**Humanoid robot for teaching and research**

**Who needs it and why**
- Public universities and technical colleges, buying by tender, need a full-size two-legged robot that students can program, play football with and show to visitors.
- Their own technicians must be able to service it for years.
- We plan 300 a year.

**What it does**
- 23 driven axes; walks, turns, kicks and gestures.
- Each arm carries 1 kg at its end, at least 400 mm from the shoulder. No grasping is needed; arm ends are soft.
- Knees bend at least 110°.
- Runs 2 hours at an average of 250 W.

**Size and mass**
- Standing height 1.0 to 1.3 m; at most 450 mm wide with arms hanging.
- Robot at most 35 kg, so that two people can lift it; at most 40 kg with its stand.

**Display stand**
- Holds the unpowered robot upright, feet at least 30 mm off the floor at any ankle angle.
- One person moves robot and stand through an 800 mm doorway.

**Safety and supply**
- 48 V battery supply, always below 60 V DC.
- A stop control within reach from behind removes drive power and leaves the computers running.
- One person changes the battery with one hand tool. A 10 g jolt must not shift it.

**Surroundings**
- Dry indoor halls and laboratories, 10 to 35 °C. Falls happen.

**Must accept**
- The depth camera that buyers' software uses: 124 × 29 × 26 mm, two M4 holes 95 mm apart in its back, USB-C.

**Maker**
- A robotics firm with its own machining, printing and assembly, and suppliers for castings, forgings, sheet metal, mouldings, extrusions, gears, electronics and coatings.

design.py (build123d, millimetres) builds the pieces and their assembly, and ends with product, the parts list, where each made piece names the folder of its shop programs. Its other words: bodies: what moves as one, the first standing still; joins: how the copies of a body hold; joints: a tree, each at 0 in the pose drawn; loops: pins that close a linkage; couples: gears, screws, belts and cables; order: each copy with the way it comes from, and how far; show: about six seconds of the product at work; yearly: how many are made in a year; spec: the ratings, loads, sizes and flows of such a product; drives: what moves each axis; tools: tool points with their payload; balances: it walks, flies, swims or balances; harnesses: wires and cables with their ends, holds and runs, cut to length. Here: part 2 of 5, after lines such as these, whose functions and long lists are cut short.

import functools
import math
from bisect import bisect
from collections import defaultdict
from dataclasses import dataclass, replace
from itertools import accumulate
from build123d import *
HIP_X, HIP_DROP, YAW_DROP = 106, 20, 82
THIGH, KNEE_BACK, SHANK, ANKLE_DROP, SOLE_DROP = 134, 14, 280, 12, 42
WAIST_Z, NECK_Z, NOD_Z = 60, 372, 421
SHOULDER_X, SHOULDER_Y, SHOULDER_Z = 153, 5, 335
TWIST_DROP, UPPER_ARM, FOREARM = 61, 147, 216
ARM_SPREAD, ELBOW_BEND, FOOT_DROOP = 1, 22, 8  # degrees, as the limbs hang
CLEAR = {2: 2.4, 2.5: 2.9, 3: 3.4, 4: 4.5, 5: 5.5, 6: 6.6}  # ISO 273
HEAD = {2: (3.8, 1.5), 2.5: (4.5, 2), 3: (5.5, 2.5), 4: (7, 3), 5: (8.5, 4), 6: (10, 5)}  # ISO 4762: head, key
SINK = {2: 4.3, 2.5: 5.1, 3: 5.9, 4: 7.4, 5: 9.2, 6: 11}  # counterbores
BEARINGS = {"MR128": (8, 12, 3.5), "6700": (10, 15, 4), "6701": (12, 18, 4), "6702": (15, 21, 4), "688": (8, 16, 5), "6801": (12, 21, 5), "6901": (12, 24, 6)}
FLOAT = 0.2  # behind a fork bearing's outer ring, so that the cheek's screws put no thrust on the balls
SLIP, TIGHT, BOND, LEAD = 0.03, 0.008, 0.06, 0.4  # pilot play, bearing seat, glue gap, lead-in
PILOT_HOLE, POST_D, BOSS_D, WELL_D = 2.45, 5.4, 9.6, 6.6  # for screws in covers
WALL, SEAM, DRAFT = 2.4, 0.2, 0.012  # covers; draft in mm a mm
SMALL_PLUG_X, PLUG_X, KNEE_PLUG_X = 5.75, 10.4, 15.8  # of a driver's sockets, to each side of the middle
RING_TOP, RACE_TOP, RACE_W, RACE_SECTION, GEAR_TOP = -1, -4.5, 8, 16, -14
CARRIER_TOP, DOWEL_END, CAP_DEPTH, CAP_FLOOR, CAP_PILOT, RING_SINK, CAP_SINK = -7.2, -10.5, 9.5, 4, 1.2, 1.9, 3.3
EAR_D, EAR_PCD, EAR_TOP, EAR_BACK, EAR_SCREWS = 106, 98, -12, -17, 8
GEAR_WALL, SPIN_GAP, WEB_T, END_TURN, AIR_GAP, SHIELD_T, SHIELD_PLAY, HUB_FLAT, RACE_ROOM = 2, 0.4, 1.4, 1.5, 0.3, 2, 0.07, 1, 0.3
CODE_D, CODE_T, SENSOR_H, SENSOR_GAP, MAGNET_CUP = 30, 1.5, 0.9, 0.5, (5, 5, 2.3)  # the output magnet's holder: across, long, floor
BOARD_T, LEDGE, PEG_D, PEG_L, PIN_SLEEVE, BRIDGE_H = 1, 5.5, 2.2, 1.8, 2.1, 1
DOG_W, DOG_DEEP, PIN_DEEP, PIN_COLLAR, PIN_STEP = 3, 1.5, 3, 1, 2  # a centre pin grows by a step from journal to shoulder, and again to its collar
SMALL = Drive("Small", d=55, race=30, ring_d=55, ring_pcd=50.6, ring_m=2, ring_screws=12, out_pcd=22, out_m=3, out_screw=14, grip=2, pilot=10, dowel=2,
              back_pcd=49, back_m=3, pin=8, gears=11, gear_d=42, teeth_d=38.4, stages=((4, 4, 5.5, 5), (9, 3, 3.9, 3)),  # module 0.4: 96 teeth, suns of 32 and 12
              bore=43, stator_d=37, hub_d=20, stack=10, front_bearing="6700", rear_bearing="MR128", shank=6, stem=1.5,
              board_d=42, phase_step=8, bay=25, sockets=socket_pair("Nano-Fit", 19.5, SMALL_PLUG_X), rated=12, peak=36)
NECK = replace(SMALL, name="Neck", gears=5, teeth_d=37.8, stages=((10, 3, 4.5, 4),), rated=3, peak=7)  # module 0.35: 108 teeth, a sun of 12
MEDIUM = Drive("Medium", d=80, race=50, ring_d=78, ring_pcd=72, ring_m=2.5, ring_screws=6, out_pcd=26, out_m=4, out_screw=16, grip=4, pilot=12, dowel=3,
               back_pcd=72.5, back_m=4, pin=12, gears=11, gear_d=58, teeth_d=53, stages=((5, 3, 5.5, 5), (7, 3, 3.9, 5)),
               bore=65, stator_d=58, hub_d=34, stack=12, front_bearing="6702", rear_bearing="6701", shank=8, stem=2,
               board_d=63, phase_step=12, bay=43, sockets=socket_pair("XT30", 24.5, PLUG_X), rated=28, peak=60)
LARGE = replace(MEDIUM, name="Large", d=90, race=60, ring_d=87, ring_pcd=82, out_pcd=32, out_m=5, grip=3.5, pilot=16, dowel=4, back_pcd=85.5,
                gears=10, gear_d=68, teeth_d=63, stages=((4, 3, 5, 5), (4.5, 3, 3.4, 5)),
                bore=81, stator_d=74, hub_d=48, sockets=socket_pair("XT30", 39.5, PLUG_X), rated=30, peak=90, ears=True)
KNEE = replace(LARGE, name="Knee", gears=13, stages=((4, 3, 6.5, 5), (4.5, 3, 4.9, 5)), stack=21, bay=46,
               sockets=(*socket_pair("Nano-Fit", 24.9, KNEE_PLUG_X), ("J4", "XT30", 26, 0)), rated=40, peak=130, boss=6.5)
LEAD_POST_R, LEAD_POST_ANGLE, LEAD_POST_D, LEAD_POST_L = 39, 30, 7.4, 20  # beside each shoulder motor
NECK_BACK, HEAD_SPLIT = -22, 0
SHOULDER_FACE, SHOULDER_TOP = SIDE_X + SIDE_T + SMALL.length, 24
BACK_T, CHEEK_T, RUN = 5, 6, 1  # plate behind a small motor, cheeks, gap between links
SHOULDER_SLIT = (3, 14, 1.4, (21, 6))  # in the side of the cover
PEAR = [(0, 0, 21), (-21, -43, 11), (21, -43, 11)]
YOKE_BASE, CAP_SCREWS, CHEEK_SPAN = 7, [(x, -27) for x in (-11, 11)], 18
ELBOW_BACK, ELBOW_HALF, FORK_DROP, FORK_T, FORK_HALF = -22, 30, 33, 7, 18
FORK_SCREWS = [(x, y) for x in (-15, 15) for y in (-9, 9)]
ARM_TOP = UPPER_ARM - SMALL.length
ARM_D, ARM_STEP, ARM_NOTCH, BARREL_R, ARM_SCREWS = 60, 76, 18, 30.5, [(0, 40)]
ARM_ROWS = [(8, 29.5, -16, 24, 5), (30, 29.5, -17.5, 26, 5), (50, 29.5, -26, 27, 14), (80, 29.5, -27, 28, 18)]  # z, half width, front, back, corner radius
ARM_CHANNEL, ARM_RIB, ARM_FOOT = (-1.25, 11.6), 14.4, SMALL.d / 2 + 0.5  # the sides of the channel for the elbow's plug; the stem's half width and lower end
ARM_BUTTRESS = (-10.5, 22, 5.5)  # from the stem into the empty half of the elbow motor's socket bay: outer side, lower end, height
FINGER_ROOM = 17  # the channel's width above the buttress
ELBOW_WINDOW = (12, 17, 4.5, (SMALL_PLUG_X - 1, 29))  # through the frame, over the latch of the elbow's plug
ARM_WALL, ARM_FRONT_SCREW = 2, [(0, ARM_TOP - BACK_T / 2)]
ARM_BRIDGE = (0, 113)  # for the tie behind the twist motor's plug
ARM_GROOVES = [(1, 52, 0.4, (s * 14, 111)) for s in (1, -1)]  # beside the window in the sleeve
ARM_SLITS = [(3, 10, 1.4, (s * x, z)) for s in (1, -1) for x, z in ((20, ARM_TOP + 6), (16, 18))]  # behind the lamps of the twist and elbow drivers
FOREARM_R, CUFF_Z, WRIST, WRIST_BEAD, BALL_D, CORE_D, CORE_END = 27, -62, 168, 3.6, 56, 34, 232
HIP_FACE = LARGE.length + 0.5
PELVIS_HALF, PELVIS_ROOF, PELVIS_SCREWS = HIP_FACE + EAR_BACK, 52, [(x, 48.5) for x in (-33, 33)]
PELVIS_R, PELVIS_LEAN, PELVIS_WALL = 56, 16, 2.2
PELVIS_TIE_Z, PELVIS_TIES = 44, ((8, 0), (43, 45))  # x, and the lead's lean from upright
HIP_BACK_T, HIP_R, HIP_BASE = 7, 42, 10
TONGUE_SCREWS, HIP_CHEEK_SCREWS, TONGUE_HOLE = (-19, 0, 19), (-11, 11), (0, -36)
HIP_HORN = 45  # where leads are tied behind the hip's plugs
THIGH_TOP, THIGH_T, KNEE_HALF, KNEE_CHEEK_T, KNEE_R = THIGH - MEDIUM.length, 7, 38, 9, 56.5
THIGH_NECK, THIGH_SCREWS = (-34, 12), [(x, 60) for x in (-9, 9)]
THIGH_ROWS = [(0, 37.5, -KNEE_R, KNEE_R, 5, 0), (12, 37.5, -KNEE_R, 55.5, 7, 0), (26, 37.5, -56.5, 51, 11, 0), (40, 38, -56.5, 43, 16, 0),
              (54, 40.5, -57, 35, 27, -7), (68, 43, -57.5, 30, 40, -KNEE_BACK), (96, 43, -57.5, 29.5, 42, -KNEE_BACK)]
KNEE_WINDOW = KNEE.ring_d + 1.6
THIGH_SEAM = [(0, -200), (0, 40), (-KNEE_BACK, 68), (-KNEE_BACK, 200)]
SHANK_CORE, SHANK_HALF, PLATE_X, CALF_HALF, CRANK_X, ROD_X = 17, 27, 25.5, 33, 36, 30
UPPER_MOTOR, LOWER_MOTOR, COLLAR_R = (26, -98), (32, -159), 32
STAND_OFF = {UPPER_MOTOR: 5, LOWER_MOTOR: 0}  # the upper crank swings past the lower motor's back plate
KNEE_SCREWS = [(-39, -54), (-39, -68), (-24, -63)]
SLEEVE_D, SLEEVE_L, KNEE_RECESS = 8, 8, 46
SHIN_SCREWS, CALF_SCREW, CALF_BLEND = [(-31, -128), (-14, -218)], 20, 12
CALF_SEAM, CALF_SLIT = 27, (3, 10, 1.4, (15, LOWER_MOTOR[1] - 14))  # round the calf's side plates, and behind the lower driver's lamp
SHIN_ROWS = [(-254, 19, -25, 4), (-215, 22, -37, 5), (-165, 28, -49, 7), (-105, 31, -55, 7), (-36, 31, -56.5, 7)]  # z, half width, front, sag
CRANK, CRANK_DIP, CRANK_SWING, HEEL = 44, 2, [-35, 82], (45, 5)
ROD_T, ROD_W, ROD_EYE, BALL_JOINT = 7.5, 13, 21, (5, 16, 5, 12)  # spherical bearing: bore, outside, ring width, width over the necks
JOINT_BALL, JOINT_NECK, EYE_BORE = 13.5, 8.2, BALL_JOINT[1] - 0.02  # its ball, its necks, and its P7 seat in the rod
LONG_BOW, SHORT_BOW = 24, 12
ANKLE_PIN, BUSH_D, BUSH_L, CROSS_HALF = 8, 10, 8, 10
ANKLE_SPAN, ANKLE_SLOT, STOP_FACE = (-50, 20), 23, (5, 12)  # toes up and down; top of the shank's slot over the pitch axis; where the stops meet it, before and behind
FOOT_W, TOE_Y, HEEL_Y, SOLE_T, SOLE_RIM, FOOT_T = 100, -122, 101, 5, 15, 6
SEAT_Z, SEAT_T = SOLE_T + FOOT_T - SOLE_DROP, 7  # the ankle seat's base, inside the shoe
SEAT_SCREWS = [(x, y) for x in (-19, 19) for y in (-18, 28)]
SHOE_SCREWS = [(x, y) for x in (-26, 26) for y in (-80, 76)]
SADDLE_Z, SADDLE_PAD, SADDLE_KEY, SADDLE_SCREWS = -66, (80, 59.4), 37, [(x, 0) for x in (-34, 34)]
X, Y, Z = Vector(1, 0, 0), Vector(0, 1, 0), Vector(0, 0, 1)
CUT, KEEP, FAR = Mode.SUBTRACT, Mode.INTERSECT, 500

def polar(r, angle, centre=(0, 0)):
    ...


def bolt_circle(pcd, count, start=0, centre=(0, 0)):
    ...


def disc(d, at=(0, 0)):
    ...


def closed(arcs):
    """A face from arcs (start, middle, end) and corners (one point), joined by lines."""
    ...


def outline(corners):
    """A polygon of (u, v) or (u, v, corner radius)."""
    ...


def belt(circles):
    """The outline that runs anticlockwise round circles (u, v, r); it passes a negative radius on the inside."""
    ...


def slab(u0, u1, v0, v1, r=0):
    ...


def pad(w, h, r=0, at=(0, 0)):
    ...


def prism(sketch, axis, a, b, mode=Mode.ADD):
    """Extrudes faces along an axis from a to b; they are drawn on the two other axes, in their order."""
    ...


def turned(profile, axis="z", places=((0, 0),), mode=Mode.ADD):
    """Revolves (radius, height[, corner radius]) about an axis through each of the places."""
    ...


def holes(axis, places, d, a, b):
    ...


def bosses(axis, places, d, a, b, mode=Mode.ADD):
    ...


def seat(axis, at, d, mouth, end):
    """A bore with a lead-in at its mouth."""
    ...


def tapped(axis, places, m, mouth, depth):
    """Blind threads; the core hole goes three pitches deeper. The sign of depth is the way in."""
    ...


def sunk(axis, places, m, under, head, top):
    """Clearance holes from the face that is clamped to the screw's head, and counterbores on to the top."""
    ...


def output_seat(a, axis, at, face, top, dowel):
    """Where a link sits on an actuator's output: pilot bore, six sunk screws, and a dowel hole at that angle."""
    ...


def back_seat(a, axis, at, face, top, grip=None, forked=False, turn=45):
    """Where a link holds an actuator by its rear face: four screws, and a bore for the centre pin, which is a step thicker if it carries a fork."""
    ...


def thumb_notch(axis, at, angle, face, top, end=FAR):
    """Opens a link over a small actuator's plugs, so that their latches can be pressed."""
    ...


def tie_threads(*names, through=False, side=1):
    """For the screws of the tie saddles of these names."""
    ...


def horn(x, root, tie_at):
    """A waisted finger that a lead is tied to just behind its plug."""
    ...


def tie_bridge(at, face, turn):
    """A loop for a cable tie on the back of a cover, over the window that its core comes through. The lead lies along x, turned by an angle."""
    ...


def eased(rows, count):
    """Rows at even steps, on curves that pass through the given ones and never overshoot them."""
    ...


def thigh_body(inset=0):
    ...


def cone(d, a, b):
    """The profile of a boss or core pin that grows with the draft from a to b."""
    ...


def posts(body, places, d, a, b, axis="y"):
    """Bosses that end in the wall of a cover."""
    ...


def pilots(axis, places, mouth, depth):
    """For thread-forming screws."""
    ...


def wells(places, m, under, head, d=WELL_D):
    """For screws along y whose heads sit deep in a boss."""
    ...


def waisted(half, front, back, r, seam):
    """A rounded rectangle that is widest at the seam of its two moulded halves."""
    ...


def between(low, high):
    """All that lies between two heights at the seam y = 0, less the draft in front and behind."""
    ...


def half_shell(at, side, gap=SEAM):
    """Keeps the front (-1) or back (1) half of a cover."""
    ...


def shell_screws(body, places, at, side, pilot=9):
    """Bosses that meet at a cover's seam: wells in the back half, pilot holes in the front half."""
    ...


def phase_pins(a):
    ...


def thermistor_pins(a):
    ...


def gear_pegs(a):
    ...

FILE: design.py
def make_stator(a):
    """Wound teeth round a bore with a flat. Three phase pins and two of a thermistor in the winding reach the driver board in insulating sleeves."""
    r, hub, top, end = a.stator_d / 2, a.hub_d / 2, a.iron_top, a.iron_top - a.stack
    with BuildPart() as part:
        turned([(hub, top), (hub + 1.5, top), (hub + 2.5, top + END_TURN), (r - 1.5, top + END_TURN), (r - 0.3, top), (r, top),
                (r, end), (r - 0.3, end), (r - 1.5, end - END_TURN), (hub + 2.5, end - END_TURN), (hub + 1.5, end), (hub, end)])
        prism(slab(hub - HUB_FLAT, hub + 0.5, -hub / 2, hub / 2), "z", top, end)
        prism([Rot(0, 0, 15 * k) * slab(r - 0.25, r + 1, -0.5, 0.5) for k in range(24)], "z", top, end, CUT)
        bosses("z", phase_pins(a) + thermistor_pins(a), PIN_SLEEVE, end, a.rim - 0.4)
        bosses("z", phase_pins(a), 1.3, a.rim, a.board_z - BOARD_T - 1)
        bosses("z", thermistor_pins(a), 0.6, a.rim, a.board_z - BOARD_T - 1)
    return part.part


def rotor_seat(a):
    return a.stator_d + 3


def make_rotor(a):
    """The magnets inside their steel sleeve, whose front sits on the shaft's web."""
    r, magnets, seat_r, web, end = a.bore / 2 - 0.5, a.stator_d / 2 + AIR_GAP, rotor_seat(a) / 2, a.web_top - WEB_T, a.iron_top - a.stack - 0.5
    with BuildPart() as part:
        turned([(seat_r, a.web_top), (r, a.web_top), (r, end), (magnets, end), (magnets, web), (seat_r, web)])
    return part.part


def make_code_disc(kind):
    """The rotor's encoder: two fine-poled tracks on a steel disc. Their field dies out within 3 mm, far short of the output's sensor on the axis."""
    bore = (BEARINGS[kind][0] + BOND) / 2
    with BuildPart() as part:
        turned([(bore, 0), (CODE_D / 2, 0), (CODE_D / 2, CODE_T), (bore + 0.6, CODE_T), (bore + 0.6, CODE_T + SPIN_GAP), (bore, CODE_T + SPIN_GAP)])
    return part.part


def make_output_magnet(a):
    """A diametric magnet in the floor of a brass cup, which the stem centres."""
    d, length, floor = MAGNET_CUP
    with BuildPart() as part:
        bosses("z", [(0, 0)], d, 0, length)
        holes("z", [(0, 0)], a.stem + BOND, floor, length)
    return part.part


def gear_radii(a, ratio):
    """Pitch radii of a stage's sun and planets."""
    ring = a.teeth_d / 2
    sun = ring / (ratio - 1)
    return sun, (ring - sun) / 2


def stage_tops(a):
    """The output stage hangs under its carrier, and the first stage runs just over the floor."""
    return [GEAR_TOP, *(a.floor + 0.2 + width for _, _, width, _ in a.stages[1:])]


def make_gear_ring(a):
    """Slides into the housing and is turned until its six pointed pegs drop; retaining compound takes up the play. It ends just under the output bearing's seat."""
    teeth, r, top, peg, relief = a.teeth_d / 2, (a.gear_d - BOND) / 2, RACE_TOP - RACE_W - 0.1, PEG_D / 2 - 0.1, a.race / 2 + 2.9
    mouth = [(relief, top), (relief, GEAR_TOP + 0.2), (teeth, GEAR_TOP + 0.2)] if relief > teeth else [(teeth, top)]
    with BuildPart() as part:
        turned([(teeth, a.floor), (r - 0.2, a.floor), (r, a.floor + LEAD), (r, top), *mouth])
        turned([(0, a.floor), (peg, a.floor), (peg, a.floor - PEG_L + LEAD), (peg - LEAD, a.floor - PEG_L), (0, a.floor - PEG_L)], "z", gear_pegs(a))
    return part.part


def make_planet_carrier(a):
    """The output carrier with its planets; under them, in the two-stage sets, the first carrier with its own, drawn as one"""
    journal, back, stem = (a.race + TIGHT) / 2, RACE_TOP - RACE_W, a.stem / 2
    with BuildPart() as part:
        turned([(stem, CARRIER_TOP), (journal, CARRIER_TOP), (journal, back), (a.race / 2 + 1.7, back), (a.race / 2 + 1.7, GEAR_TOP + 0.5), (stem, GEAR_TOP + 0.5)])
        holes("z", bolt_circle(a.out_pcd, 6, 30), a.out_m, CARRIER_TOP, GEAR_TOP)
        holes("z", [(a.out_pcd / 2, 0)], a.dowel + SLIP, CARRIER_TOP, DOWEL_END - 0.5)
        for (ratio, count, width, pin), top in zip(a.stages, stage_tops(a)):
            sun, planet = gear_radii(a, ratio)
            places = bolt_circle(2 * (sun + planet), count, 180 / count)
            bosses("z", places, pin, top + 0.5, top)
            bosses("z", places, 2 * planet - 0.6, top, top - width)
            if top < GEAR_TOP:
                pinion, rim, bore = gear_radii(a, a.stages[0][0])[0], sun + planet + pin, stem + 0.3
                turned([(bore, GEAR_TOP + 0.5), (pinion, GEAR_TOP + 0.5), (pinion, top + 1.25), (rim, top + 1.25), (rim, top + 0.15), (bore, top + 0.15)])
    return part.part


def make_sun_gear(a):
    top, sun, shank, bore = stage_tops(a)[-1], gear_radii(a, a.stages[-1][0])[0], (a.shank - SLIP) / 2, a.stem / 2 + 0.15
    half, tip, reach = (DOG_W - SLIP) / 2, a.floor - 0.5 - DOG_DEEP, (BEARINGS[a.front_bearing][0] - 1) / 2
    dog = outline([(-half, a.floor), (-half, tip + LEAD), (LEAD - half, tip), (half - LEAD, tip), (half, tip + LEAD), (half, a.floor)])
    with BuildPart() as part:
        turned([(bore, top), (sun, top), (sun, a.floor), (shank, a.floor), (shank, a.floor - 13 + LEAD), (shank - LEAD, a.floor - 13), (bore, a.floor - 13)])
        for s in (1, -1):
            prism(dog, "x", s * 1.5, s * reach)
    return part.part


def stem_length(a):
    return math.floor(CARRIER_TOP - a.shaft_end - MAGNET_CUP[2])


def make_encoder_stem(a):
    return make_pin(a.stem + TIGHT, stem_length(a))


# ================================================================ standard parts
def make_screw(m, length, button=False):
    """ISO 4762, or ISO 7380 with a button head."""
    (head, key), r = HEAD[m], m / 2
    high = 0.55 * m if button else m
    crown = [(0.95 * m, 0), (0.95 * m, 0.08 * m), (0.8 * m, 0.3 * m), (0.4 * m, high)] if button else [(head / 2, 0), (head / 2, 0.9 * m), (head / 2 - 0.1 * m, m)]
    with BuildPart() as part:
        turned([(0, -length), (0.76 * r, -length), (r, 0.12 * m - length), (r, 0), *crown, (0, high)])
        prism(outline(bolt_circle((0.6 * m if button else key) / math.cos(math.pi / 6), 6)), "z", 0.45 * high, high, CUT)
    return part.part


def make_cover_screw(length):
    """A 2.9 pan-head screw for plastics."""
    with BuildPart() as part:
        turned([(0, -length), (0.3, -length), (1.45, 2.3 - length), (1.45, 0), (2.75, 0), (2.75, 1.4), (1.8, 2.4), (0, 2.4)])
        prism([pad(3, 0.7), pad(0.7, 3)], "z", 1.1, 2.4, CUT)
    return part.part


def make_pin(d, length):
    edge = 0.1 * d
    with BuildPart() as part:
        turned([(0, 0), (d / 2 - edge, 0), (d / 2, edge), (d / 2, length - edge), (d / 2 - edge, length), (0, length)])
    return part.part


# ================================================================ shoulder and hip brackets, about the roll axis
def cover_sector(a, gap=0):
    """The part of the barrel that is the cover's; the rest is the bracket's cradle."""
    angle = math.degrees(math.acos((2 * gap - a.bay - 6) / a.d))
    return outline([(0, 0), polar(a.d, -angle), (a.d, -a.d), (a.d, a.d), polar(a.d, angle)])


def cover_screws(a, back_t):
    return [(a.length / 2 + back_t / 2, z) for z in (-6, 6)]


def roll_bracket(a, pitch, face, rise, back_t, boss_d, top):
    """A cradle on the pitch motor's output, with a round plate that holds the roll motor from behind."""
    r, rear, flat = a.d / 2, a.length / 2, face + 1.5
    with BuildPart() as part:
        prism(belt([(0, 0, r + 3.5), (flat, top, 0), (flat + 4, min(rise - boss_d / 2 - 3, -12), 4)]), "y", 4.5 - rear, rear + back_t)
        prism(slab(-FAR, FAR, top, FAR), "y", -FAR, FAR, CUT)
        prism(cover_sector(a), "y", -FAR, FAR, CUT)
        holes("y", [(0, 0)], a.d + 0.5, -FAR, rear)
        prism(belt([(0, 0, a.plate_d / 2), (-16.6, top + 9, -9), (-26, top, 0)]) if top < r else disc(a.plate_d), "y", rear, rear + back_t)
        prism(slab(r - 2, FAR, -FAR, FAR), "y", -FAR, FAR, CUT)
        bosses("x", [(0, rise)], boss_d, face, flat)
        output_seat(pitch, "x", (0, rise), face, 0, 0)
        back_seat(a, "y", (0, 0), rear, rear + back_t, a.grip, forked=True)
        tapped("x", cover_screws(a, back_t), 2.5, r - 2, -5)
        if a is SMALL:
            thumb_notch("y", (0, 0), 90, rear, rear + back_t)
            tie_threads("shoulder", "shoulder back")
        else:
            prism([horn(s * PLUG_X, r - 7, HIP_HORN) for s in (1, -1)], "y", rear, rear + back_t)
    return part.part


def roll_cover(a, back_t):
    """Closes the barrel round a roll motor; the leads come out at its top."""
    r, rear = a.d / 2, a.length / 2
    with BuildPart() as part:
        turned([(r + 0.6, 4.5 - rear), (r + 2, 4.5 - rear), (r + 4, 9 - rear, 4), (r + 4, rear + back_t + 0.5, 1.5), (r + 0.6, rear + back_t + 0.5)], "y")
        prism(cover_sector(a, 0.5), "y", -FAR, FAR, KEEP)
        prism(slab(r - 2, r + 1.5, -11, 11), "y", rear + 0.3, rear + back_t + 0.5)
        prism(slab(-FAR, a.bay / 2, rear - 13, FAR, 3), "z", 0, FAR, CUT)
        sunk("x", cover_screws(a, back_t), 2.5, r - 2, r, FAR)
        if a is SMALL:
            prism(pad(*SHOULDER_SLIT), "x", 0, FAR, CUT)
    return part.part


def make_shoulder_bracket():
    return roll_bracket(SMALL, SMALL, SHOULDER_FACE - SHOULDER_X, 0, BACK_T, 36, SHOULDER_TOP)


def make_shoulder_cover():
    return roll_cover(SMALL, BACK_T)


def make_hip_bracket():
    return roll_bracket(MEDIUM, LARGE, HIP_FACE - HIP_X, HIP_DROP, HIP_BACK_T, 46, 44)


def make_hip_cover():
    return roll_cover(MEDIUM, HIP_BACK_T)


# ================================================================ arm
YOKE_FRONT, YOKE_REAR = -SMALL.length / 2, SMALL.length / 2 + BACK_T + RUN
YOKE_SCREWS = [(s * CHEEK_SPAN / 2, YOKE_BASE / 2 - TWIST_DROP) for s in (1, -1)]
CHEEK_SCREWS = [(s * CHEEK_SPAN / 2, -FORK_DROP - FORK_T / 2) for s in (1, -1)]


def make_shoulder_yoke():
    """A pear-shaped plate on the roll output, and a round foot that the arm twists under."""
    front = YOKE_FRONT - CHEEK_T + 0.5
    with BuildPart() as part:
        prism(belt(PEAR), "y", front, YOKE_FRONT)
        prism(outline([(-21, front), (21, front), (21, -26, 5), (30, -12, 25), (30, 14, 25), (15, YOKE_REAR), (-15, YOKE_REAR), (-30, 14, 25), (-30, -12, 25), (-21, -26, 5)]),
              "z", -TWIST_DROP, YOKE_BASE - TWIST_DROP)
        output_seat(SMALL, "y", (0, 0), YOKE_FRONT, front, 90)
        output_seat(SMALL, "z", (0, 0), -TWIST_DROP, YOKE_BASE - TWIST_DROP, 90)
        holes("y", CAP_SCREWS, 2.5, front, YOKE_FRONT)
        tapped("y", YOKE_SCREWS, 3, YOKE_REAR, -8)
    return part.part


def make_shoulder_cap():
    back = YOKE_FRONT - CHEEK_T + 0.5
    with BuildPart() as part:
        prism(belt(PEAR), "y", back - 3.5, back)
        chamfer(part.faces().sort_by(Axis.Y)[0].edges(), 1.5)
        sunk("y", CAP_SCREWS, 2.5, back, back - 1, -FAR)
    return part.part


def cheek_bore(bearing):
    """H7: the outer ring slides in."""
    return BEARINGS[bearing][1] + 0.01


def idler_cheek(shape, axis, face, top, bearing, screws, m):
    """The second side of a fork: it carries a ball bearing that runs on the motor's centre pin."""
    _, outside, width = BEARINGS[bearing]
    s = math.copysign(1, top - face)
    prism(shape, axis, face, top)
    seat(axis, (0, 0), cheek_bore(bearing), face, face + s * (width + FLOAT))
    holes(axis, [(0, 0)], outside - 2, face, top)
    if screws:
        sunk(axis, screws, m, face, face + s * 3, top)


def make_shoulder_cheek():
    with BuildPart() as part:
        idler_cheek(belt([(0, 0, 14), (-12, 3 - TWIST_DROP, 4), (12, 3 - TWIST_DROP, 4)]), "y", YOKE_REAR, YOKE_REAR + CHEEK_T, "688", YOKE_SCREWS, 3)
        tie_threads("shoulder cheek", through=True)
    return part.part


def make_arm_frame():
    """About the elbow: a disc under the twist motor, a stem with a channel, and a round plate behind the elbow motor"""
    under, r, outer = ARM_TOP - BACK_T, SMALL.plate_d / 2, ELBOW_BACK - BACK_T
    (side, end, height), (inner, rib) = ARM_BUTTRESS, ARM_CHANNEL
    with BuildPart() as part:
        for half, back in ((12.5, outer), (ARM_RIB, outer + 3)):
            blend = math.sqrt((r + 5.1) ** 2 - (half + 5) ** 2)
            prism(belt([(0, 0, r), (half + 5, blend, -5), (half, 34, 0), (-half, 34, 0), (-half - 5, blend, -5)]), "x", back, ELBOW_BACK)
            prism(slab(-half, half, ARM_FOOT, 70), "x", back, -10)
        bosses("x", [(0, 0)], 2 * r, -ELBOW_HALF, outer)
        prism(outline([(side, end, 2), (inner, end, 2), (inner, ARM_FOOT), (-ARM_RIB, ARM_FOOT)]), "x", ELBOW_BACK, ELBOW_BACK + height)
        prism(slab(-ARM_RIB, ARM_RIB, 70, under), "x", -23, -10)
        for wall, floor in ((inner, ELBOW_BACK), (rib - FINGER_ROOM, ELBOW_BACK + height)):
            prism(slab(wall, rib, 0, 64, 5), "x", floor, 0, CUT)
        bosses("z", [(0, 0)], SMALL.d, under, ARM_TOP)
        back_seat(SMALL, "z", (0, 0), ARM_TOP, under)
        back_seat(SMALL, "x", (0, 0), ELBOW_BACK, -ELBOW_HALF, SMALL.grip, forked=True)
        prism(pad(*ELBOW_WINDOW), "x", ELBOW_BACK, -ELBOW_HALF, CUT)
        prism([slab(-9, 9, s * ARM_NOTCH, s * FAR, 4.5) for s in (1, -1)], "z", under, ARM_TOP, CUT)
        for s in (1, -1):
            tapped("y", ARM_FRONT_SCREW, 2.5, s * ARM_NOTCH, -s * 6)
    return part.part


@functools.cache
def arm_body(inset=0):
    with BuildPart() as part:
        bosses("x", [(0, 0)], 2 * (BARREL_R - inset), -FAR, FAR)
        prism(waisted(ELBOW_HALF + inset, -80, 80, 0, 0), "z", -FAR, FAR, KEEP)
        loft([Pos(0, 0, z) * waisted(w - inset, f + inset, b - inset, r - inset, 0) for z, w, f, b, r in eased(ARM_ROWS, 8)])
        add(between(-FAR, ARM_STEP + 3 - inset), mode=KEEP)
        add(bosses("z", [(0, 0)], ARM_D - 2 * inset, 0, FAR, Mode.PRIVATE) & between(ARM_STEP - 3 + inset, UPPER_ARM - 1.2 + inset))
    return part.part


def make_arm_cover(side):
    """Front (-1) or back (1) half of the upper arm's sleeve and elbow barrel."""
    outer, room, clip = arm_body(), arm_body(ARM_WALL), arm_body(1)
    with BuildPart() as part:
        add(outer)
        add(room, mode=CUT)
        half_shell(0, side)
        shell_screws(clip, ARM_SCREWS, 0, side, 13)
        if side < 0:
            extrude(Pos(0, -ARM_NOTCH, 0) * (Plane.XZ * slab(-4.4, 4.4, ARM_TOP - 7, ARM_TOP - 0.2)), amount=10.5, dir=-Y, taper=-0.7)
            prism([pad(16, 22, 1.5, (0, 116)), pad(16, 3.5, 1, (0, 101)), pad(16, 3.5, 1, (0, 95.5))], "y", -FAR, -20, CUT)
            wells(ARM_FRONT_SCREW, 2.5, -ARM_NOTCH, -ARM_NOTCH - 3, SINK[2.5])
            add(prism([pad(*groove) for groove in ARM_GROOVES], "y", -ARM_D, 0, Mode.PRIVATE) - bosses("z", [(0, 0)], ARM_D - 1, 0, FAR, Mode.PRIVATE), mode=CUT)
        else:
            prism([pad(SMALL.bay + 1, 33, 4, (0, ARM_TOP - 5.5)), *(pad(*slit) for slit in ARM_SLITS)], "y", 12, FAR, CUT)
            tie_bridge(ARM_BRIDGE, ARM_D / 2, 90)
    return part.part


def fork(a, back, plate):
    """One cheek on the motor's output, and a bridge under the motor that takes the second cheek."""
    face, far = back + a.length, plate - RUN
    with BuildPart() as part:
        prism(belt([(0, 0, 26), (-FORK_HALF, -FORK_DROP, 0), (FORK_HALF, -FORK_DROP, 0)]), "x", face, face + CHEEK_T - 0.5)
        prism(slab(-FORK_HALF, FORK_HALF, -FORK_DROP - FORK_T, -FORK_DROP), "x", far, face + CHEEK_T - 0.5)
        output_seat(a, "x", (0, 0), face, face + CHEEK_T, 90)
        sunk("z", FORK_SCREWS, 3, -FORK_DROP - FORK_T, -FORK_DROP - 3, -FORK_DROP)
        tapped("x", CHEEK_SCREWS, 3, far, 8)
    return part.part


def make_elbow_fork():
    return fork(SMALL, ELBOW_BACK, -ELBOW_HALF)


def make_head_fork():
    return fork(NECK, NECK_BACK, NECK_BACK - BACK_T)


def make_fork_cheek():
    """At both elbows and at the neck; its inner face is x = 0."""
    low = 2 - FORK_DROP - FORK_T
    with BuildPart() as part:
        idler_cheek(belt([(0, 0, 26), (4 - FORK_HALF, low, 3), (FORK_HALF - 4, low, 3)]), "x", 0, -CHEEK_T, "688", CHEEK_SCREWS, 3)
    return part.part


def forearm_bore():
    return [(FOREARM_R - 2.6, CUFF_Z), (21, 2.6 - WRIST), (CORE_D / 2 - 2.6, 2.6 - WRIST), (CORE_D / 2 - 3.6, 2.6 - CORE_END, 5.4), (5.2, 2.6 - CORE_END), (5, 7 - CORE_END), (2.5, 7 - CORE_END)]


def make_forearm():
    """A tapered tube that ends in the core of the ball."""
    core = CORE_D / 2
    with BuildPart() as part:
        turned([*forearm_bore(), (2.5, -CORE_END), (core - 1, -CORE_END, 8), (core, -WRIST), (23.6, -WRIST, 0.8), (FOREARM_R, CUFF_Z)])
    return part.part


@functools.cache
def cuff_body(inset=0):
    top, r = -FORK_DROP - FORK_T - inset, FOREARM_R - 4.3 if inset else FOREARM_R
    spigot = [(r + 0.1, CUFF_Z - 9)] if inset else [(r, CUFF_Z), (r - 2.7, CUFF_Z), (r - 2.97, CUFF_Z - 8)]
    with BuildPart() as part:
        turned([(0, top), (r - 0.6, top, 4 - inset), *spigot, (0, spigot[-1][1])])
        prism(outline([(inset - FORK_HALF - 2, top + inset + 1), (inset - 32, top + inset - 24), (-40, top + inset + 1)]), "x", -FAR, FAR, CUT)
    return part.part


def make_forearm_cuff():
    """Bonded into the tube's mouth; its scoop lets the elbow fold."""
    outer, room, top = cuff_body(), cuff_body(2.6), -FORK_DROP - FORK_T
    with BuildPart() as part:
        add(outer)
        add(room, mode=CUT)
        turned(cone(8, top - 7, top - 1), "z", FORK_SCREWS)
        holes("z", FORK_SCREWS, 4, top, top - 7)
    return part.part


def ball_end_section():
    r, core = BALL_D / 2, 0.97 * CORE_D / 2  # stretched over the forearm's core
    tip = -FOREARM - math.sqrt(r * r - 25)
    flank, equator, neck = Vector(*polar(r, 28, (0, -FOREARM))), Vector(r, -FOREARM), Vector(22.8, -WRIST - 20)
    corners = [(5, -CORE_END - 4), (2.25, -CORE_END - 4), (2.25, -CORE_END), (core - 6, -CORE_END), (core - 0.9, 5 - CORE_END), (core, -WRIST)]
    bead = [Vector(22, -WRIST), Vector(22 + WRIST_BEAD / 2, -WRIST - WRIST_BEAD / 2), Vector(22, -WRIST - WRIST_BEAD)]
    return closed([bead, [bead[-1], neck, flank], [flank, equator, Vector(5, tip)], *([Vector(*c)] for c in corners)])


def make_ball_end():
    with BuildPart() as part:
        turned(ball_end_section())
    return part.part


# ================================================================ pelvis and leg
def make_pelvis():
    """Two rings for the hip pitch motors, bridged by the seat of the waist motor"""
    with BuildPart() as part:
        prism(belt([(0, 0, EAR_D / 2), (43, 45, -9), (31, WAIST_Z - 6, 3), (-31, WAIST_Z - 6, 3), (-43, 45, -9)]), "x", -PELVIS_HALF, PELVIS_HALF)
        bosses("z", [(0, 0)], MEDIUM.race + 4, WAIST_Z - 3, WAIST_Z)
        for s in (1, -1):
            seat("x", (0, 0), LARGE.d, s * PELVIS_HALF, 0)
        prism(slab(-26, 26, -25, PELVIS_ROOF, 9), "y", -FAR, FAR, CUT)
        prism(pad(56, 60, 9), "z", -FAR, 0, CUT)
        seat("z", (0, 0), MEDIUM.pilot, WAIST_Z, 0)
        holes("z", bolt_circle(MEDIUM.out_pcd, 6), CLEAR[4], 0, WAIST_Z)
        holes("z", [(0, -MEDIUM.out_pcd / 2)], MEDIUM.dowel, 0, WAIST_Z)
        holes("z", SADDLE_SCREWS, 6, -FAR, 0)
        for s in (1, -1):
            tapped("y", PELVIS_SCREWS, 2.5, s * 34, -s * 6)
            tapped("x", bolt_circle(EAR_PCD, EAR_SCREWS, 22.5), 4, s * PELVIS_HALF, -s * 8.5)
    return part.part


@functools.cache
def pelvis_body(inset=0):
    r, lean = 9.5, math.radians(PELVIS_LEAN)
    z = WAIST_Z - r - 0.4
    y = (PELVIS_R - r - z * math.sin(lean)) / math.cos(lean)
    with BuildPart() as part:
        prism(belt([(0, 0, PELVIS_R - inset), (y, z, r - inset), (0, WAIST_Z - 60, 60 - inset), (-y, z, r - inset)]), "x", inset - 54, 54 - inset)
        fillet(part.edges().filter_by(Plane.YZ), 5 - inset)
        prism(waisted(53.9 - inset, -80, 80, 0, 0), "z", -FAR, FAR, KEEP)
    return part.part


def saddle_window(mode):
    """The stand bears on the metal, not on the covers"""
    half = SADDLE_PAD[1] / 2 + 1
    return prism(waisted(SADDLE_PAD[0] / 2 + 2, -half, half, 2, 0), "z", -FAR, -30, mode)


def make_pelvis_cover(side):
    outer, room, clip = pelvis_body(), pelvis_body(PELVIS_WALL), pelvis_body(1)
    with BuildPart() as part:
        add(outer)
        add(room, mode=CUT)
        half_shell(0, side)
        holes("x", [(0, 0)], LARGE.d + 1.5, -FAR, FAR)
        holes("z", [(0, 0)], MEDIUM.race + 6, 0, FAR)
        saddle_window(CUT)
        posts(clip, PELVIS_SCREWS, 8.2, side * 34, side * FAR)
        wells(PELVIS_SCREWS, 2.5, side * 34, side * 37, SINK[2.5])
        if side > 0:
            prism(pad(52, 56, 8), "y", 0, FAR, CUT)  # for the leg leads and the fingers that plug them
            slots = [Pos(x, PELVIS_TIE_Z) * Rot(0, 0, turn) * pad(2, 4, 0.6, (s * 4, 0)) for at, lean in PELVIS_TIES for x, turn in ((at, -lean), (-at, lean)) for s in (1, -1)]
            prism(slots, "y", 0, FAR, CUT)  # each pair takes a cable tie
    return part.part


HIP_FRONT, HIP_REAR, HIP_SCREW_Z = -MEDIUM.length / 2, MEDIUM.length / 2 + HIP_BACK_T + RUN, HIP_BASE / 2 - YAW_DROP

def make_hip_tongue():
    """The front of the hip yoke: part of a cylinder round the thigh's axis, with a ledge that bears on the yoke's base."""
    with BuildPart() as part:
        prism(belt([(0, 0, 27), (-28, -56, 0), (-28, -YAW_DROP, 0), (28, -YAW_DROP, 0), (28, -56, 0)]), "y", -HIP_R - 1, HIP_FRONT)
        prism(slab(-28, 28, HIP_BASE - YAW_DROP, -62), "y", HIP_FRONT, HIP_FRONT + 4)
        bosses("z", [(0, 0)], 2 * HIP_R, -FAR, FAR, KEEP)
        output_seat(MEDIUM, "y", (0, 0), HIP_FRONT, -FAR, 90)
        sunk("y", [(x, HIP_SCREW_Z) for x in TONGUE_SCREWS], 4, HIP_FRONT, HIP_FRONT - 5, -FAR)
        holes("y", [TONGUE_HOLE], 3, HIP_FRONT, -FAR)
    return part.part


def make_hip_base():
    with BuildPart() as part:
        bosses("z", [(0, 0)], 2 * HIP_R, -YAW_DROP, HIP_BASE - YAW_DROP)
        prism(slab(-FAR, FAR, HIP_FRONT, HIP_REAR), "z", -FAR, FAR, KEEP)
        output_seat(MEDIUM, "z", (0, 0), -YAW_DROP, 0, 90)
        tapped("y", [(x, HIP_SCREW_Z) for x in TONGUE_SCREWS], 4, HIP_FRONT, 8.5)
        tapped("y", [(x, HIP_SCREW_Z) for x in HIP_CHEEK_SCREWS], 4, HIP_REAR, -10.5)
    return part.part


def make_hip_cheek():
    with BuildPart() as part:
        idler_cheek(belt([(0, 0, 17), (-15, 5 - YAW_DROP, 5), (15, 5 - YAW_DROP, 5)]), "y", HIP_REAR, HIP_REAR + 7, "6901", [(x, HIP_SCREW_Z) for x in HIP_CHEEK_SCREWS], 4)
        tie_threads("hip cheek", through=True)
    return part.part


def make_thigh_frame():
    """About the knee: a ring for the knee motor's flange, a neck, and a disc under the yaw motor"""
    face, under, (front, back), axis = KNEE_HALF + EAR_BACK, THIGH_TOP - THIGH_T, THIGH_NECK, (0, -KNEE_BACK)
    with BuildPart() as part:
        prism(belt([(0, 0, EAR_D / 2), (back + 5, 55.5, -5), (back, under, 0), (front, under, 0), (front - 9, 45, -9)]), "x", face - 12, face)
        prism(slab(front, back, 50, under), "x", -14, face)
        seat("x", (0, 0), KNEE.d, face, -FAR)
        holes("x", bolt_circle(EAR_PCD, EAR_SCREWS, 22.5), 4, face, -FAR)
        bosses("z", [axis], MEDIUM.d, under, THIGH_TOP)
        prism(slab(-19, 19, back + 1, FAR, 4.5), "z", under, THIGH_TOP, CUT)
        seat("z", axis, MEDIUM.pin, THIGH_TOP, under - 2)
        holes("z", bolt_circle(MEDIUM.back_pcd, 4, 45, axis), CLEAR[4], under, THIGH_TOP)
        tapped("y", THIGH_SCREWS, 3, front, 7.5)
        tapped("y", THIGH_SCREWS, 3, back, -7.5)
    return part.part


def thigh_half(side, gap):
    """All that lies in front of (-1) or behind (1) the thigh's seam."""
    seam = [(y - side * gap, z) for y, z in THIGH_SEAM]
    return outline([*seam, (side * FAR, seam[-1][1]), (side * FAR, seam[0][1])])


def knee_windows():
    """Both sides of the knee are open for the motor, and behind it for the cheeks to swing."""
    edge = outline([(-70, -7), (0, -6), (0, 38), (70, 39), (70, -70), (-70, -70)])
    holes("x", [(0, 0)], KNEE_WINDOW, -FAR, FAR)
    add(prism(edge, "x", -50, 50, Mode.PRIVATE) - prism(waisted(KNEE_HALF - 7.5, -80, 80, 0, 0), "z", -FAR, FAR, Mode.PRIVATE), mode=CUT)


def make_thigh_cover(side):
    outer, room, clip, neck = thigh_body(), thigh_body(WALL), thigh_body(1), THIGH_NECK[side > 0]
    top = THIGH_ROWS[-1][0] - 0.1
    with BuildPart() as part:
        add(outer)
        add(room, mode=CUT)
        prism(thigh_half(-side, SEAM / 2), "x", -FAR, FAR, CUT)
        knee_windows()
        prism(outline([(-KNEE_BACK, top), (FAR, top - DRAFT * FAR), (0, FAR), (-FAR, top - DRAFT * FAR)]), "x", -FAR, FAR, CUT)
        posts(clip, THIGH_SCREWS, BOSS_D, neck, side * FAR)
        wells(THIGH_SCREWS, 3, neck, neck + side * 3.5)
        if side > 0:
            prism(slab(-23, 23, THIGH_TOP - 9, FAR, 6), "y", 10, FAR, CUT)  # for the yaw motor's plugs
    return part.part


def sleeve_seats(way):
    """The knee's torque passes from the outer cheek to the shank through three dowel sleeves."""
    for place in KNEE_SCREWS:
        seat("x", place, SLEEVE_D, SHANK_HALF, SHANK_HALF + way * (SLEEVE_L / 2 + 0.3 * (way > 0)))


def knee_cheek(side):
    """Outer (1) or inner (-1) side of the knee's fork, with a block that reaches in to the shank."""
    (y0, z0), (y1, z1), (y2, z2) = KNEE_SCREWS
    face, top = side * KNEE_HALF, side * (KNEE_HALF + KNEE_CHEEK_T)
    shape = belt([(0, 0, 35), (y0, z0, 7), (y1, z1, 7), (y2, z2, 7)])
    with BuildPart() as part:
        if side > 0:
            prism(shape, "x", face, top)
            holes("x", [(0, 0)], KNEE_RECESS, face + KNEE.grip, top)
            output_seat(KNEE, "x", (0, 0), face, top, 90)
        else:
            idler_cheek(shape, "x", face, top, "6801", None, 5)
            holes("x", [(0, 0)], KNEE_RECESS, top + 2.5, top)
        prism(belt([(y, z, 7) for y, z in KNEE_SCREWS]), "x", side * SHANK_HALF, face)
        sunk("x", KNEE_SCREWS, 5, side * SHANK_HALF, side * (SHANK_HALF + 15), top)
        if side > 0:
            sleeve_seats(1)
    return part.part


def make_outer_knee_cheek():
    return knee_cheek(1)


def make_inner_knee_cheek():
    return knee_cheek(-1)


def make_shank():
    """About the knee: a windowed strut that forks at the ankle, with a cradle and a back plate for each ankle motor."""
    (uy, uz), (ly, lz) = UPPER_MOTOR, LOWER_MOTOR
    motors = [(s, at, SMALL.length - CRANK_X - STAND_OFF[at]) for s, at in ((-1, UPPER_MOTOR), (1, LOWER_MOTOR))]
    head = belt([(y, z, 7) for y, z in KNEE_SCREWS])
    side_view = [belt([(*KNEE_SCREWS[0], 7), (254, -92, 300), (0, -SHANK, 10), (30, -204.5, -8.5), (ly + 8, -196, 0), (ly + 8, lz, 0),
                       (uy + 8, uz + COLLAR_R, 0), (-8, -56, -10), (*KNEE_SCREWS[2], 7)]), slab(uy, 46, lz + 10, uz - 10)]
    with BuildPart() as part:
        prism(side_view, "x", -SHANK_CORE, SHANK_CORE)
        prism(head, "x", -SHANK_HALF, SHANK_HALF)
        windows = [[(-40, -80, 8.5), (-39, -120, 4.5), (-6, -120, 4.5), (-9, -80, 4.5)], [(-36, -136, 4.5), (-29, -172, 4.5), (-2, -172, 4.5), (-2, -136, 4.5)],
                   [(-27, -178, 4.5), (-17, -210, 4.5), (14, -210, 4.5), (16, -192, 4.5), (2, -178, 4.5)]]
        prism([outline(w) for w in windows] + [belt([(2, -232, 7), (4, -246, 4.5)])], "x", -FAR, FAR, CUT)
        for s, at, back in motors:
            plate = disc(2 * COLLAR_R - 1, at)
            prism([(plate & face).face() for face in side_view], "x", s * SHANK_CORE, s * back)
            prism(plate, "x", s * back, s * PLATE_X)
        fillet([e for e in part.edges().filter_by(Axis.X) if -SHANK_CORE < e.center().X < -1 and e.center().Y > 40 and lz < e.center().Z < uz - 10], 4.5)
        for s, at, back in motors:
            holes("x", [at], SMALL.d + 0.5, s * back, -s * FAR)
            back_seat(SMALL, "x", at, s * back, s * PLATE_X, SMALL.grip)
            holes("x", [(at[0] + 4, at[1] - CALF_SCREW)], 3, s * back, s * PLATE_X)
            prism(slab(at[0] + 16, FAR, at[1] - 10, at[1] + 10, 4.5), "x", s * back, s * FAR, CUT)
            tapped("x", SHIN_SCREWS, 3, s * SHANK_CORE, -s * 7)
        tapped("x", KNEE_SCREWS, 5, -SHANK_HALF, 12)
        tapped("x", KNEE_SCREWS, 5, SHANK_HALF - SLEEVE_L / 2, -13)
        sleeve_seats(-1)
        tie_threads("shank")
        prism(slab(-CROSS_HALF - 1.05, CROSS_HALF + 1.05, -FAR, ANKLE_SLOT - SHANK, 4.5), "y", -FAR, FAR, CUT)
        seat("x", (0, -SHANK), ANKLE_PIN, SHANK_CORE, -FAR)
    return part.part


def make_calf_cover():
    """A box with a sloping top. It slides on from behind; each side wall lies on one motor's back plate and is cut away round the other motor's nose."""
    (uy, uz), (ly, lz) = UPPER_MOTOR, LOWER_MOTOR
    side_view = lambda w: outline([(uy - 6 - 2 * w, uz + 35 - w), (ly - 2 - 2 * w, lz - 40 + w), (ly + 40 - w, lz - 40 + w, 30 - w),
                                   (uy + 41 - w, uz + 14.5 - w / 2, CALF_BLEND - w), (uy + 9 - w / 3, uz + 35 - w, CALF_BLEND - w)])
    with BuildPart() as part:
        prism(side_view(0), "x", -CALF_HALF, CALF_HALF)
        chamfer([e for e in part.edges().filter_by(Plane.YZ) if e.center().Y > ly], 3)
        prism(side_view(WALL), "x", -SHANK_HALF - 3, SHANK_HALF + 3, CUT)
        for s, held, nose in ((-1, UPPER_MOTOR, LOWER_MOTOR), (1, LOWER_MOTOR, UPPER_MOTOR)):
            prism(belt([(*nose, SMALL.d / 2 + 1), (-40, nose[1], SMALL.d / 2 + 1)]), "x", s * SHANK_HALF, s * FAR, CUT)
            screw = [(held[0] + 4, held[1] - CALF_SCREW)]
            bosses("x", screw, 10, s * PLATE_X, s * (SHANK_HALF + 4))
            sunk("x", screw, 3, s * PLATE_X, s * (PLATE_X + 3.5), s * FAR)
        for s in (1, -1):
            prism((side_view(-1) - side_view(0.6)).face(), "x", s * CALF_SEAM, s * (CALF_SEAM + 0.8), CUT)
        prism(pad(*CALF_SLIT), "y", ly, FAR, CUT)
        prism(slab(0, uy + 36, uz - 7, uz + 10, 4), "x", -FAR, 0, CUT)  # for the lead from the knee
    return part.part


@functools.cache
def shin_body(inset, deep):
    def crescent(z, half, front, sag):
        arc = lambda y, s: [Vector(-s * half, y + sag), Vector(0, y), Vector(s * half, y + sag)]
        return Pos(0, 0, z) * closed([arc(front + inset, 1), arc(front + deep, -1)])

    with BuildPart() as part:
        loft([crescent(*row) for row in eased(SHIN_ROWS, 10)])
    return part.part


def make_shin_guard(drilled=True):
    """A curved plate, with tabs behind it that straddle the strut."""
    plate, behind = shin_body(0, 2.6), shin_body(1, 40)
    with BuildPart() as part:
        add(plate)
        for y, z in SHIN_SCREWS:
            walls = [outline([(s * (SHANK_CORE + dx), y + dy) for dx, dy in ((0.25, 6), (1.95, 6), (2.3, -30), (-0.1, -30))]) for s in (1, -1)]
            tabs = prism(walls, "z", z - 20, z + 20, Mode.PRIVATE) & prism(belt([(y, z, 5.5), (y - 30, z, 14)]), "x", -FAR, FAR, Mode.PRIVATE)
            add([tab & behind for tab in tabs.solids()])
        if drilled:
            holes("x", SHIN_SCREWS, CLEAR[3], -FAR, FAR)
    return part.part


def make_crank():
    """On the output face z = 0, pointing along +x."""
    with BuildPart() as part:
        prism(belt([(0, 0, 20), (CRANK, 0, 9)]), "z", 0, CHEEK_T + 2)
        output_seat(SMALL, "z", (0, 0), 0, FAR, 0)
        holes("z", [(CRANK, 0)], 5, 0, FAR)
    return part.part


def crank_tip(motor):
    return polar(CRANK, 180 + CRANK_DIP, motor)


def heel_pivot():
    return polar(math.hypot(*HEEL), math.degrees(math.atan2(HEEL[1], HEEL[0])) + FOOT_DROOP, (0, -SHANK))


def rod_length(motor):
    return math.hypot(math.dist(crank_tip(motor), heel_pivot()), STAND_OFF[motor])


def ankle_rod(length, bow):
    """A bowed, grooved link; its eyes lie at the origin and on +x."""
    radius = (length ** 2 / 4 + bow ** 2) / (2 * bow)
    centre, half = (length / 2, radius - bow), math.degrees(math.asin(length / 2 / radius))

    def band(width, short):
        end = half - math.degrees(short / radius)
        at = lambda r, angle: Vector(*polar(radius + r, angle - 90, centre))
        nose = lambda s: at(0, s * end) + Vector(*polar(s * width / 2, s * end))
        w = width / 2
        return closed([[at(w, -end), at(w, 0), at(w, end)], [at(w, end), nose(1), at(-w, end)], [at(-w, end), at(-w, 0), at(-w, -end)], [at(-w, -end), nose(-1), at(w, -end)]])

    eyes = [(0, 0), (length, 0)]
    with BuildPart() as part:
        prism([band(ROD_W, 0), *(disc(ROD_EYE, eye) for eye in eyes)], "z", -ROD_T / 2, ROD_T / 2)
        fillet([e for e in part.edges().filter_by(Axis.Z) if abs(abs(math.dist((e.center().X, e.center().Y), centre) - radius) - ROD_W / 2) < 0.01], 8)
        for s in (1, -1):
            prism(band(7, 20), "z", s * (ROD_T / 2 - 1), s * ROD_T, CUT)
        for eye in eyes:
            seat("z", eye, EYE_BORE, ROD_T / 2, -BALL_JOINT[2] / 2)
        holes("z", eyes, BALL_JOINT[1] - 1, 0, -ROD_T)
        holes("z", [polar(radius, k * half / 3 - 90, centre) for k in (-1, 1)], 3.2, -ROD_T, ROD_T)
    return part.part


def make_long_rod():
    return ankle_rod(rod_length(UPPER_MOTOR), LONG_BOW)


def make_short_rod():
    return ankle_rod(rod_length(LOWER_MOTOR), SHORT_BOW)


def make_ball_joint(outer):
    """A spherical plain bearing whose ball has necks, for 31 degrees of tilt."""
    bore, outside, width, length = BALL_JOINT
    with BuildPart() as part:
        if outer:
            Cylinder(outside / 2, width)
            Sphere(JOINT_BALL / 2 + 0.03, mode=CUT)
        else:
            Sphere(JOINT_BALL / 2)
            Cylinder(JOINT_BALL, length, mode=KEEP)
            Cylinder(JOINT_NECK / 2, length)
            holes("z", [(0, 0)], bore, -length, length)
    return part.part


def make_ankle_cross():
    """About the pitch axis; the roll axis lies under it. Two noses meet the top of the shank's slot a degree past the ends of the pitch."""
    (up, down), (near, far) = ANKLE_SPAN, STOP_FACE
    stop = lambda y, tilt: polar(math.hypot(y, ANKLE_SLOT), math.degrees(math.atan2(ANKLE_SLOT, y)) - tilt)
    with BuildPart() as part:
        prism(belt([(0, 0, 8), (-CROSS_HALF, -6, 0), (-CROSS_HALF, -22, 0), (CROSS_HALF, -22, 0), (CROSS_HALF, -6, 0)]), "x", -CROSS_HALF, CROSS_HALF)
        prism(belt([(0, -ANKLE_DROP, 8), (CROSS_HALF, -6, 0), (CROSS_HALF, 10, 0), (-CROSS_HALF, 10, 0), (-CROSS_HALF, -6, 0)]), "y", -FAR, FAR, KEEP)
        prism(outline([stop(far, down + 1), stop(near, down + 1), (-4, 13), stop(-near, up - 1), stop(-far, up - 1), (-7, 0), (7, 0)]), "x", -6, 6)
        for s in (1, -1):
            seat("x", (0, 0), BUSH_D, s * CROSS_HALF, 0)
            seat("y", (0, -ANKLE_DROP), BUSH_D, s * CROSS_HALF, 0)
    return part.part


def make_bush():
    with BuildPart() as part:
        turned([(ANKLE_PIN / 2, 1), (6, 1), (6, 0), (BUSH_D / 2 + TIGHT, 0), (BUSH_D / 2 + TIGHT, -BUSH_L), (ANKLE_PIN / 2, -BUSH_L)])
    return part.part


def ankle_pin_profile():
    r, end = (ANKLE_PIN - SLIP) / 2, -2 * SHANK_CORE
    return [(0, 2), (5, 2), (5.5, 1.5), (5.5, 0), (r, 0), (r, end + LEAD), (r - LEAD, end), (0, end)]


def make_ankle_pin():
    """A headed pin; a button screw in its end keeps it in the fork."""
    with BuildPart() as part:
        turned(ankle_pin_profile())
        tapped("z", [(0, 0)], 5, -2 * SHANK_CORE, 10)
    return part.part


def make_ankle_seat():
    """On the foot plate: two lugs for the roll pin, and the heel post with the crossbar that the rods pull on."""
    top, (hy, hz), end = SEAT_Z + SEAT_T, HEEL, ROD_X - BALL_JOINT[3] / 2
    with BuildPart() as part:
        prism(slab(-25, 25, -24, hy + 6.5, 4), "z", SEAT_Z, top)
        for s in (1, -1):
            prism(belt([(0, -ANKLE_DROP, 8), (-8, top, 0), (8, top, 0)]), "y", s * (CROSS_HALF + 1.05), s * SHANK_CORE)
        prism(belt([(hy, hz, 6.5), (hy - 6.5, top, 0), (hy + 6.5, top, 0)]), "x", 3 - end, end - 3)
        bosses("x", [HEEL], 8.4, -end, end)
        seat("y", (0, -ANKLE_DROP), ANKLE_PIN, -SHANK_CORE, 30)
        holes("y", [(0, -ANKLE_DROP)], 12, 30, FAR)
        holes("z", SEAT_SCREWS, CLEAR[4], SEAT_Z, top)
        for s in (1, -1):
            tapped("x", [HEEL], 5, s * end, -s * 10)
    return part.part


def footprint(inset=0):
    half = FOOT_W / 2 - inset
    return outline([(-half, TOE_Y + inset, 46 - inset), (half, TOE_Y + inset, 46 - inset), (half, HEEL_Y - inset, 36 - inset), (-half, HEEL_Y - inset, 36 - inset)])


def make_foot_plate():
    with BuildPart() as part:
        prism(footprint(3), "z", SEAT_Z - FOOT_T, SEAT_Z)
        pockets = [slab(s * 4, s * 38, -70, -32, 7) for s in (1, -1)] + [slab(-20, 20, -110, -88, 7), slab(-17, 17, 58, 90, 7)]
        prism(pockets + [slab(s * 28, s * 42, -24, 62, 6.5) for s in (1, -1)], "z", SEAT_Z - FOOT_T + 2, SEAT_Z, CUT)
        holes("z", SEAT_SCREWS, 4, -FAR, 0)
        holes("z", SHOE_SCREWS, CLEAR[3], -FAR, 0)
    return part.part


def make_sole():
    """A rubber tray round the foot plate, with tread grooves along it."""
    with BuildPart() as part:
        prism(footprint(), "z", -SOLE_DROP, SOLE_RIM - SOLE_DROP)
        chamfer(part.faces().sort_by(Axis.Z)[0].edges(), 1)
        prism(footprint(2.9), "z", SOLE_T - SOLE_DROP, 0, CUT)
        prism([pad(4, FAR, at=(x, 0)) for x in (-36, -16, 0, 16, 36)], "z", -FAR, 1.5 - SOLE_DROP, CUT)
        holes("z", SHOE_SCREWS, 8, -FAR, 0)
    return part.part


@functools.cache
def shoe_body(inset=0):
    top = [(-130, -17), (-50, -14, 150), (5, -9, 80), (60, -7, 80), (110, -11)]
    with BuildPart() as part:
        prism(footprint(inset - 0.1), "z", SOLE_RIM - SOLE_DROP - inset, 0)
        prism(outline([*((y, z - inset, *r) for y, z, *r in top), (110, 10), (-130, 10)]), "x", -FAR, FAR, CUT)
        low = part.faces().sort_by(Axis.Z)[0].center().Z
        chamfer([e for e in part.edges() if e.bounding_box().min.Z > low + 1 and e.bounding_box().size.X < FOOT_W - 2 * inset - 1], 6 - inset / 2)
        extrude(Pos(0, 0, low) * footprint(inset), amount=-low, dir=Z, taper=1.5, mode=KEEP)
    return part.part


def make_shoe():
    outer, room, clip = shoe_body(), shoe_body(WALL), shoe_body(1)
    with BuildPart() as part:
        add(outer)
        add(room, mode=CUT)
        prism(outline([(-26, -36, 12), (26, -36, 12), (38, 20, 30), (38, 60, 12), (-38, 60, 12), (-38, 20, 30)]), "z", -FAR, FAR, CUT)
        bosses("z", SHOE_SCREWS, POST_D, SEAT_Z, SEAT_Z + 3)
        posts(clip, SHOE_SCREWS, POST_D + 0.2, SEAT_Z, 0, "z")
        for x, y in SHOE_SCREWS:
            pilots("z", [(x, y)], SEAT_Z, 13 if y < 0 else 20)
    return part.part


# ================================================================ trunk
LEAD_POST_AT = polar(LEAD_POST_R, LEAD_POST_ANGLE, (SHOULDER_Y, SHOULDER_Z))
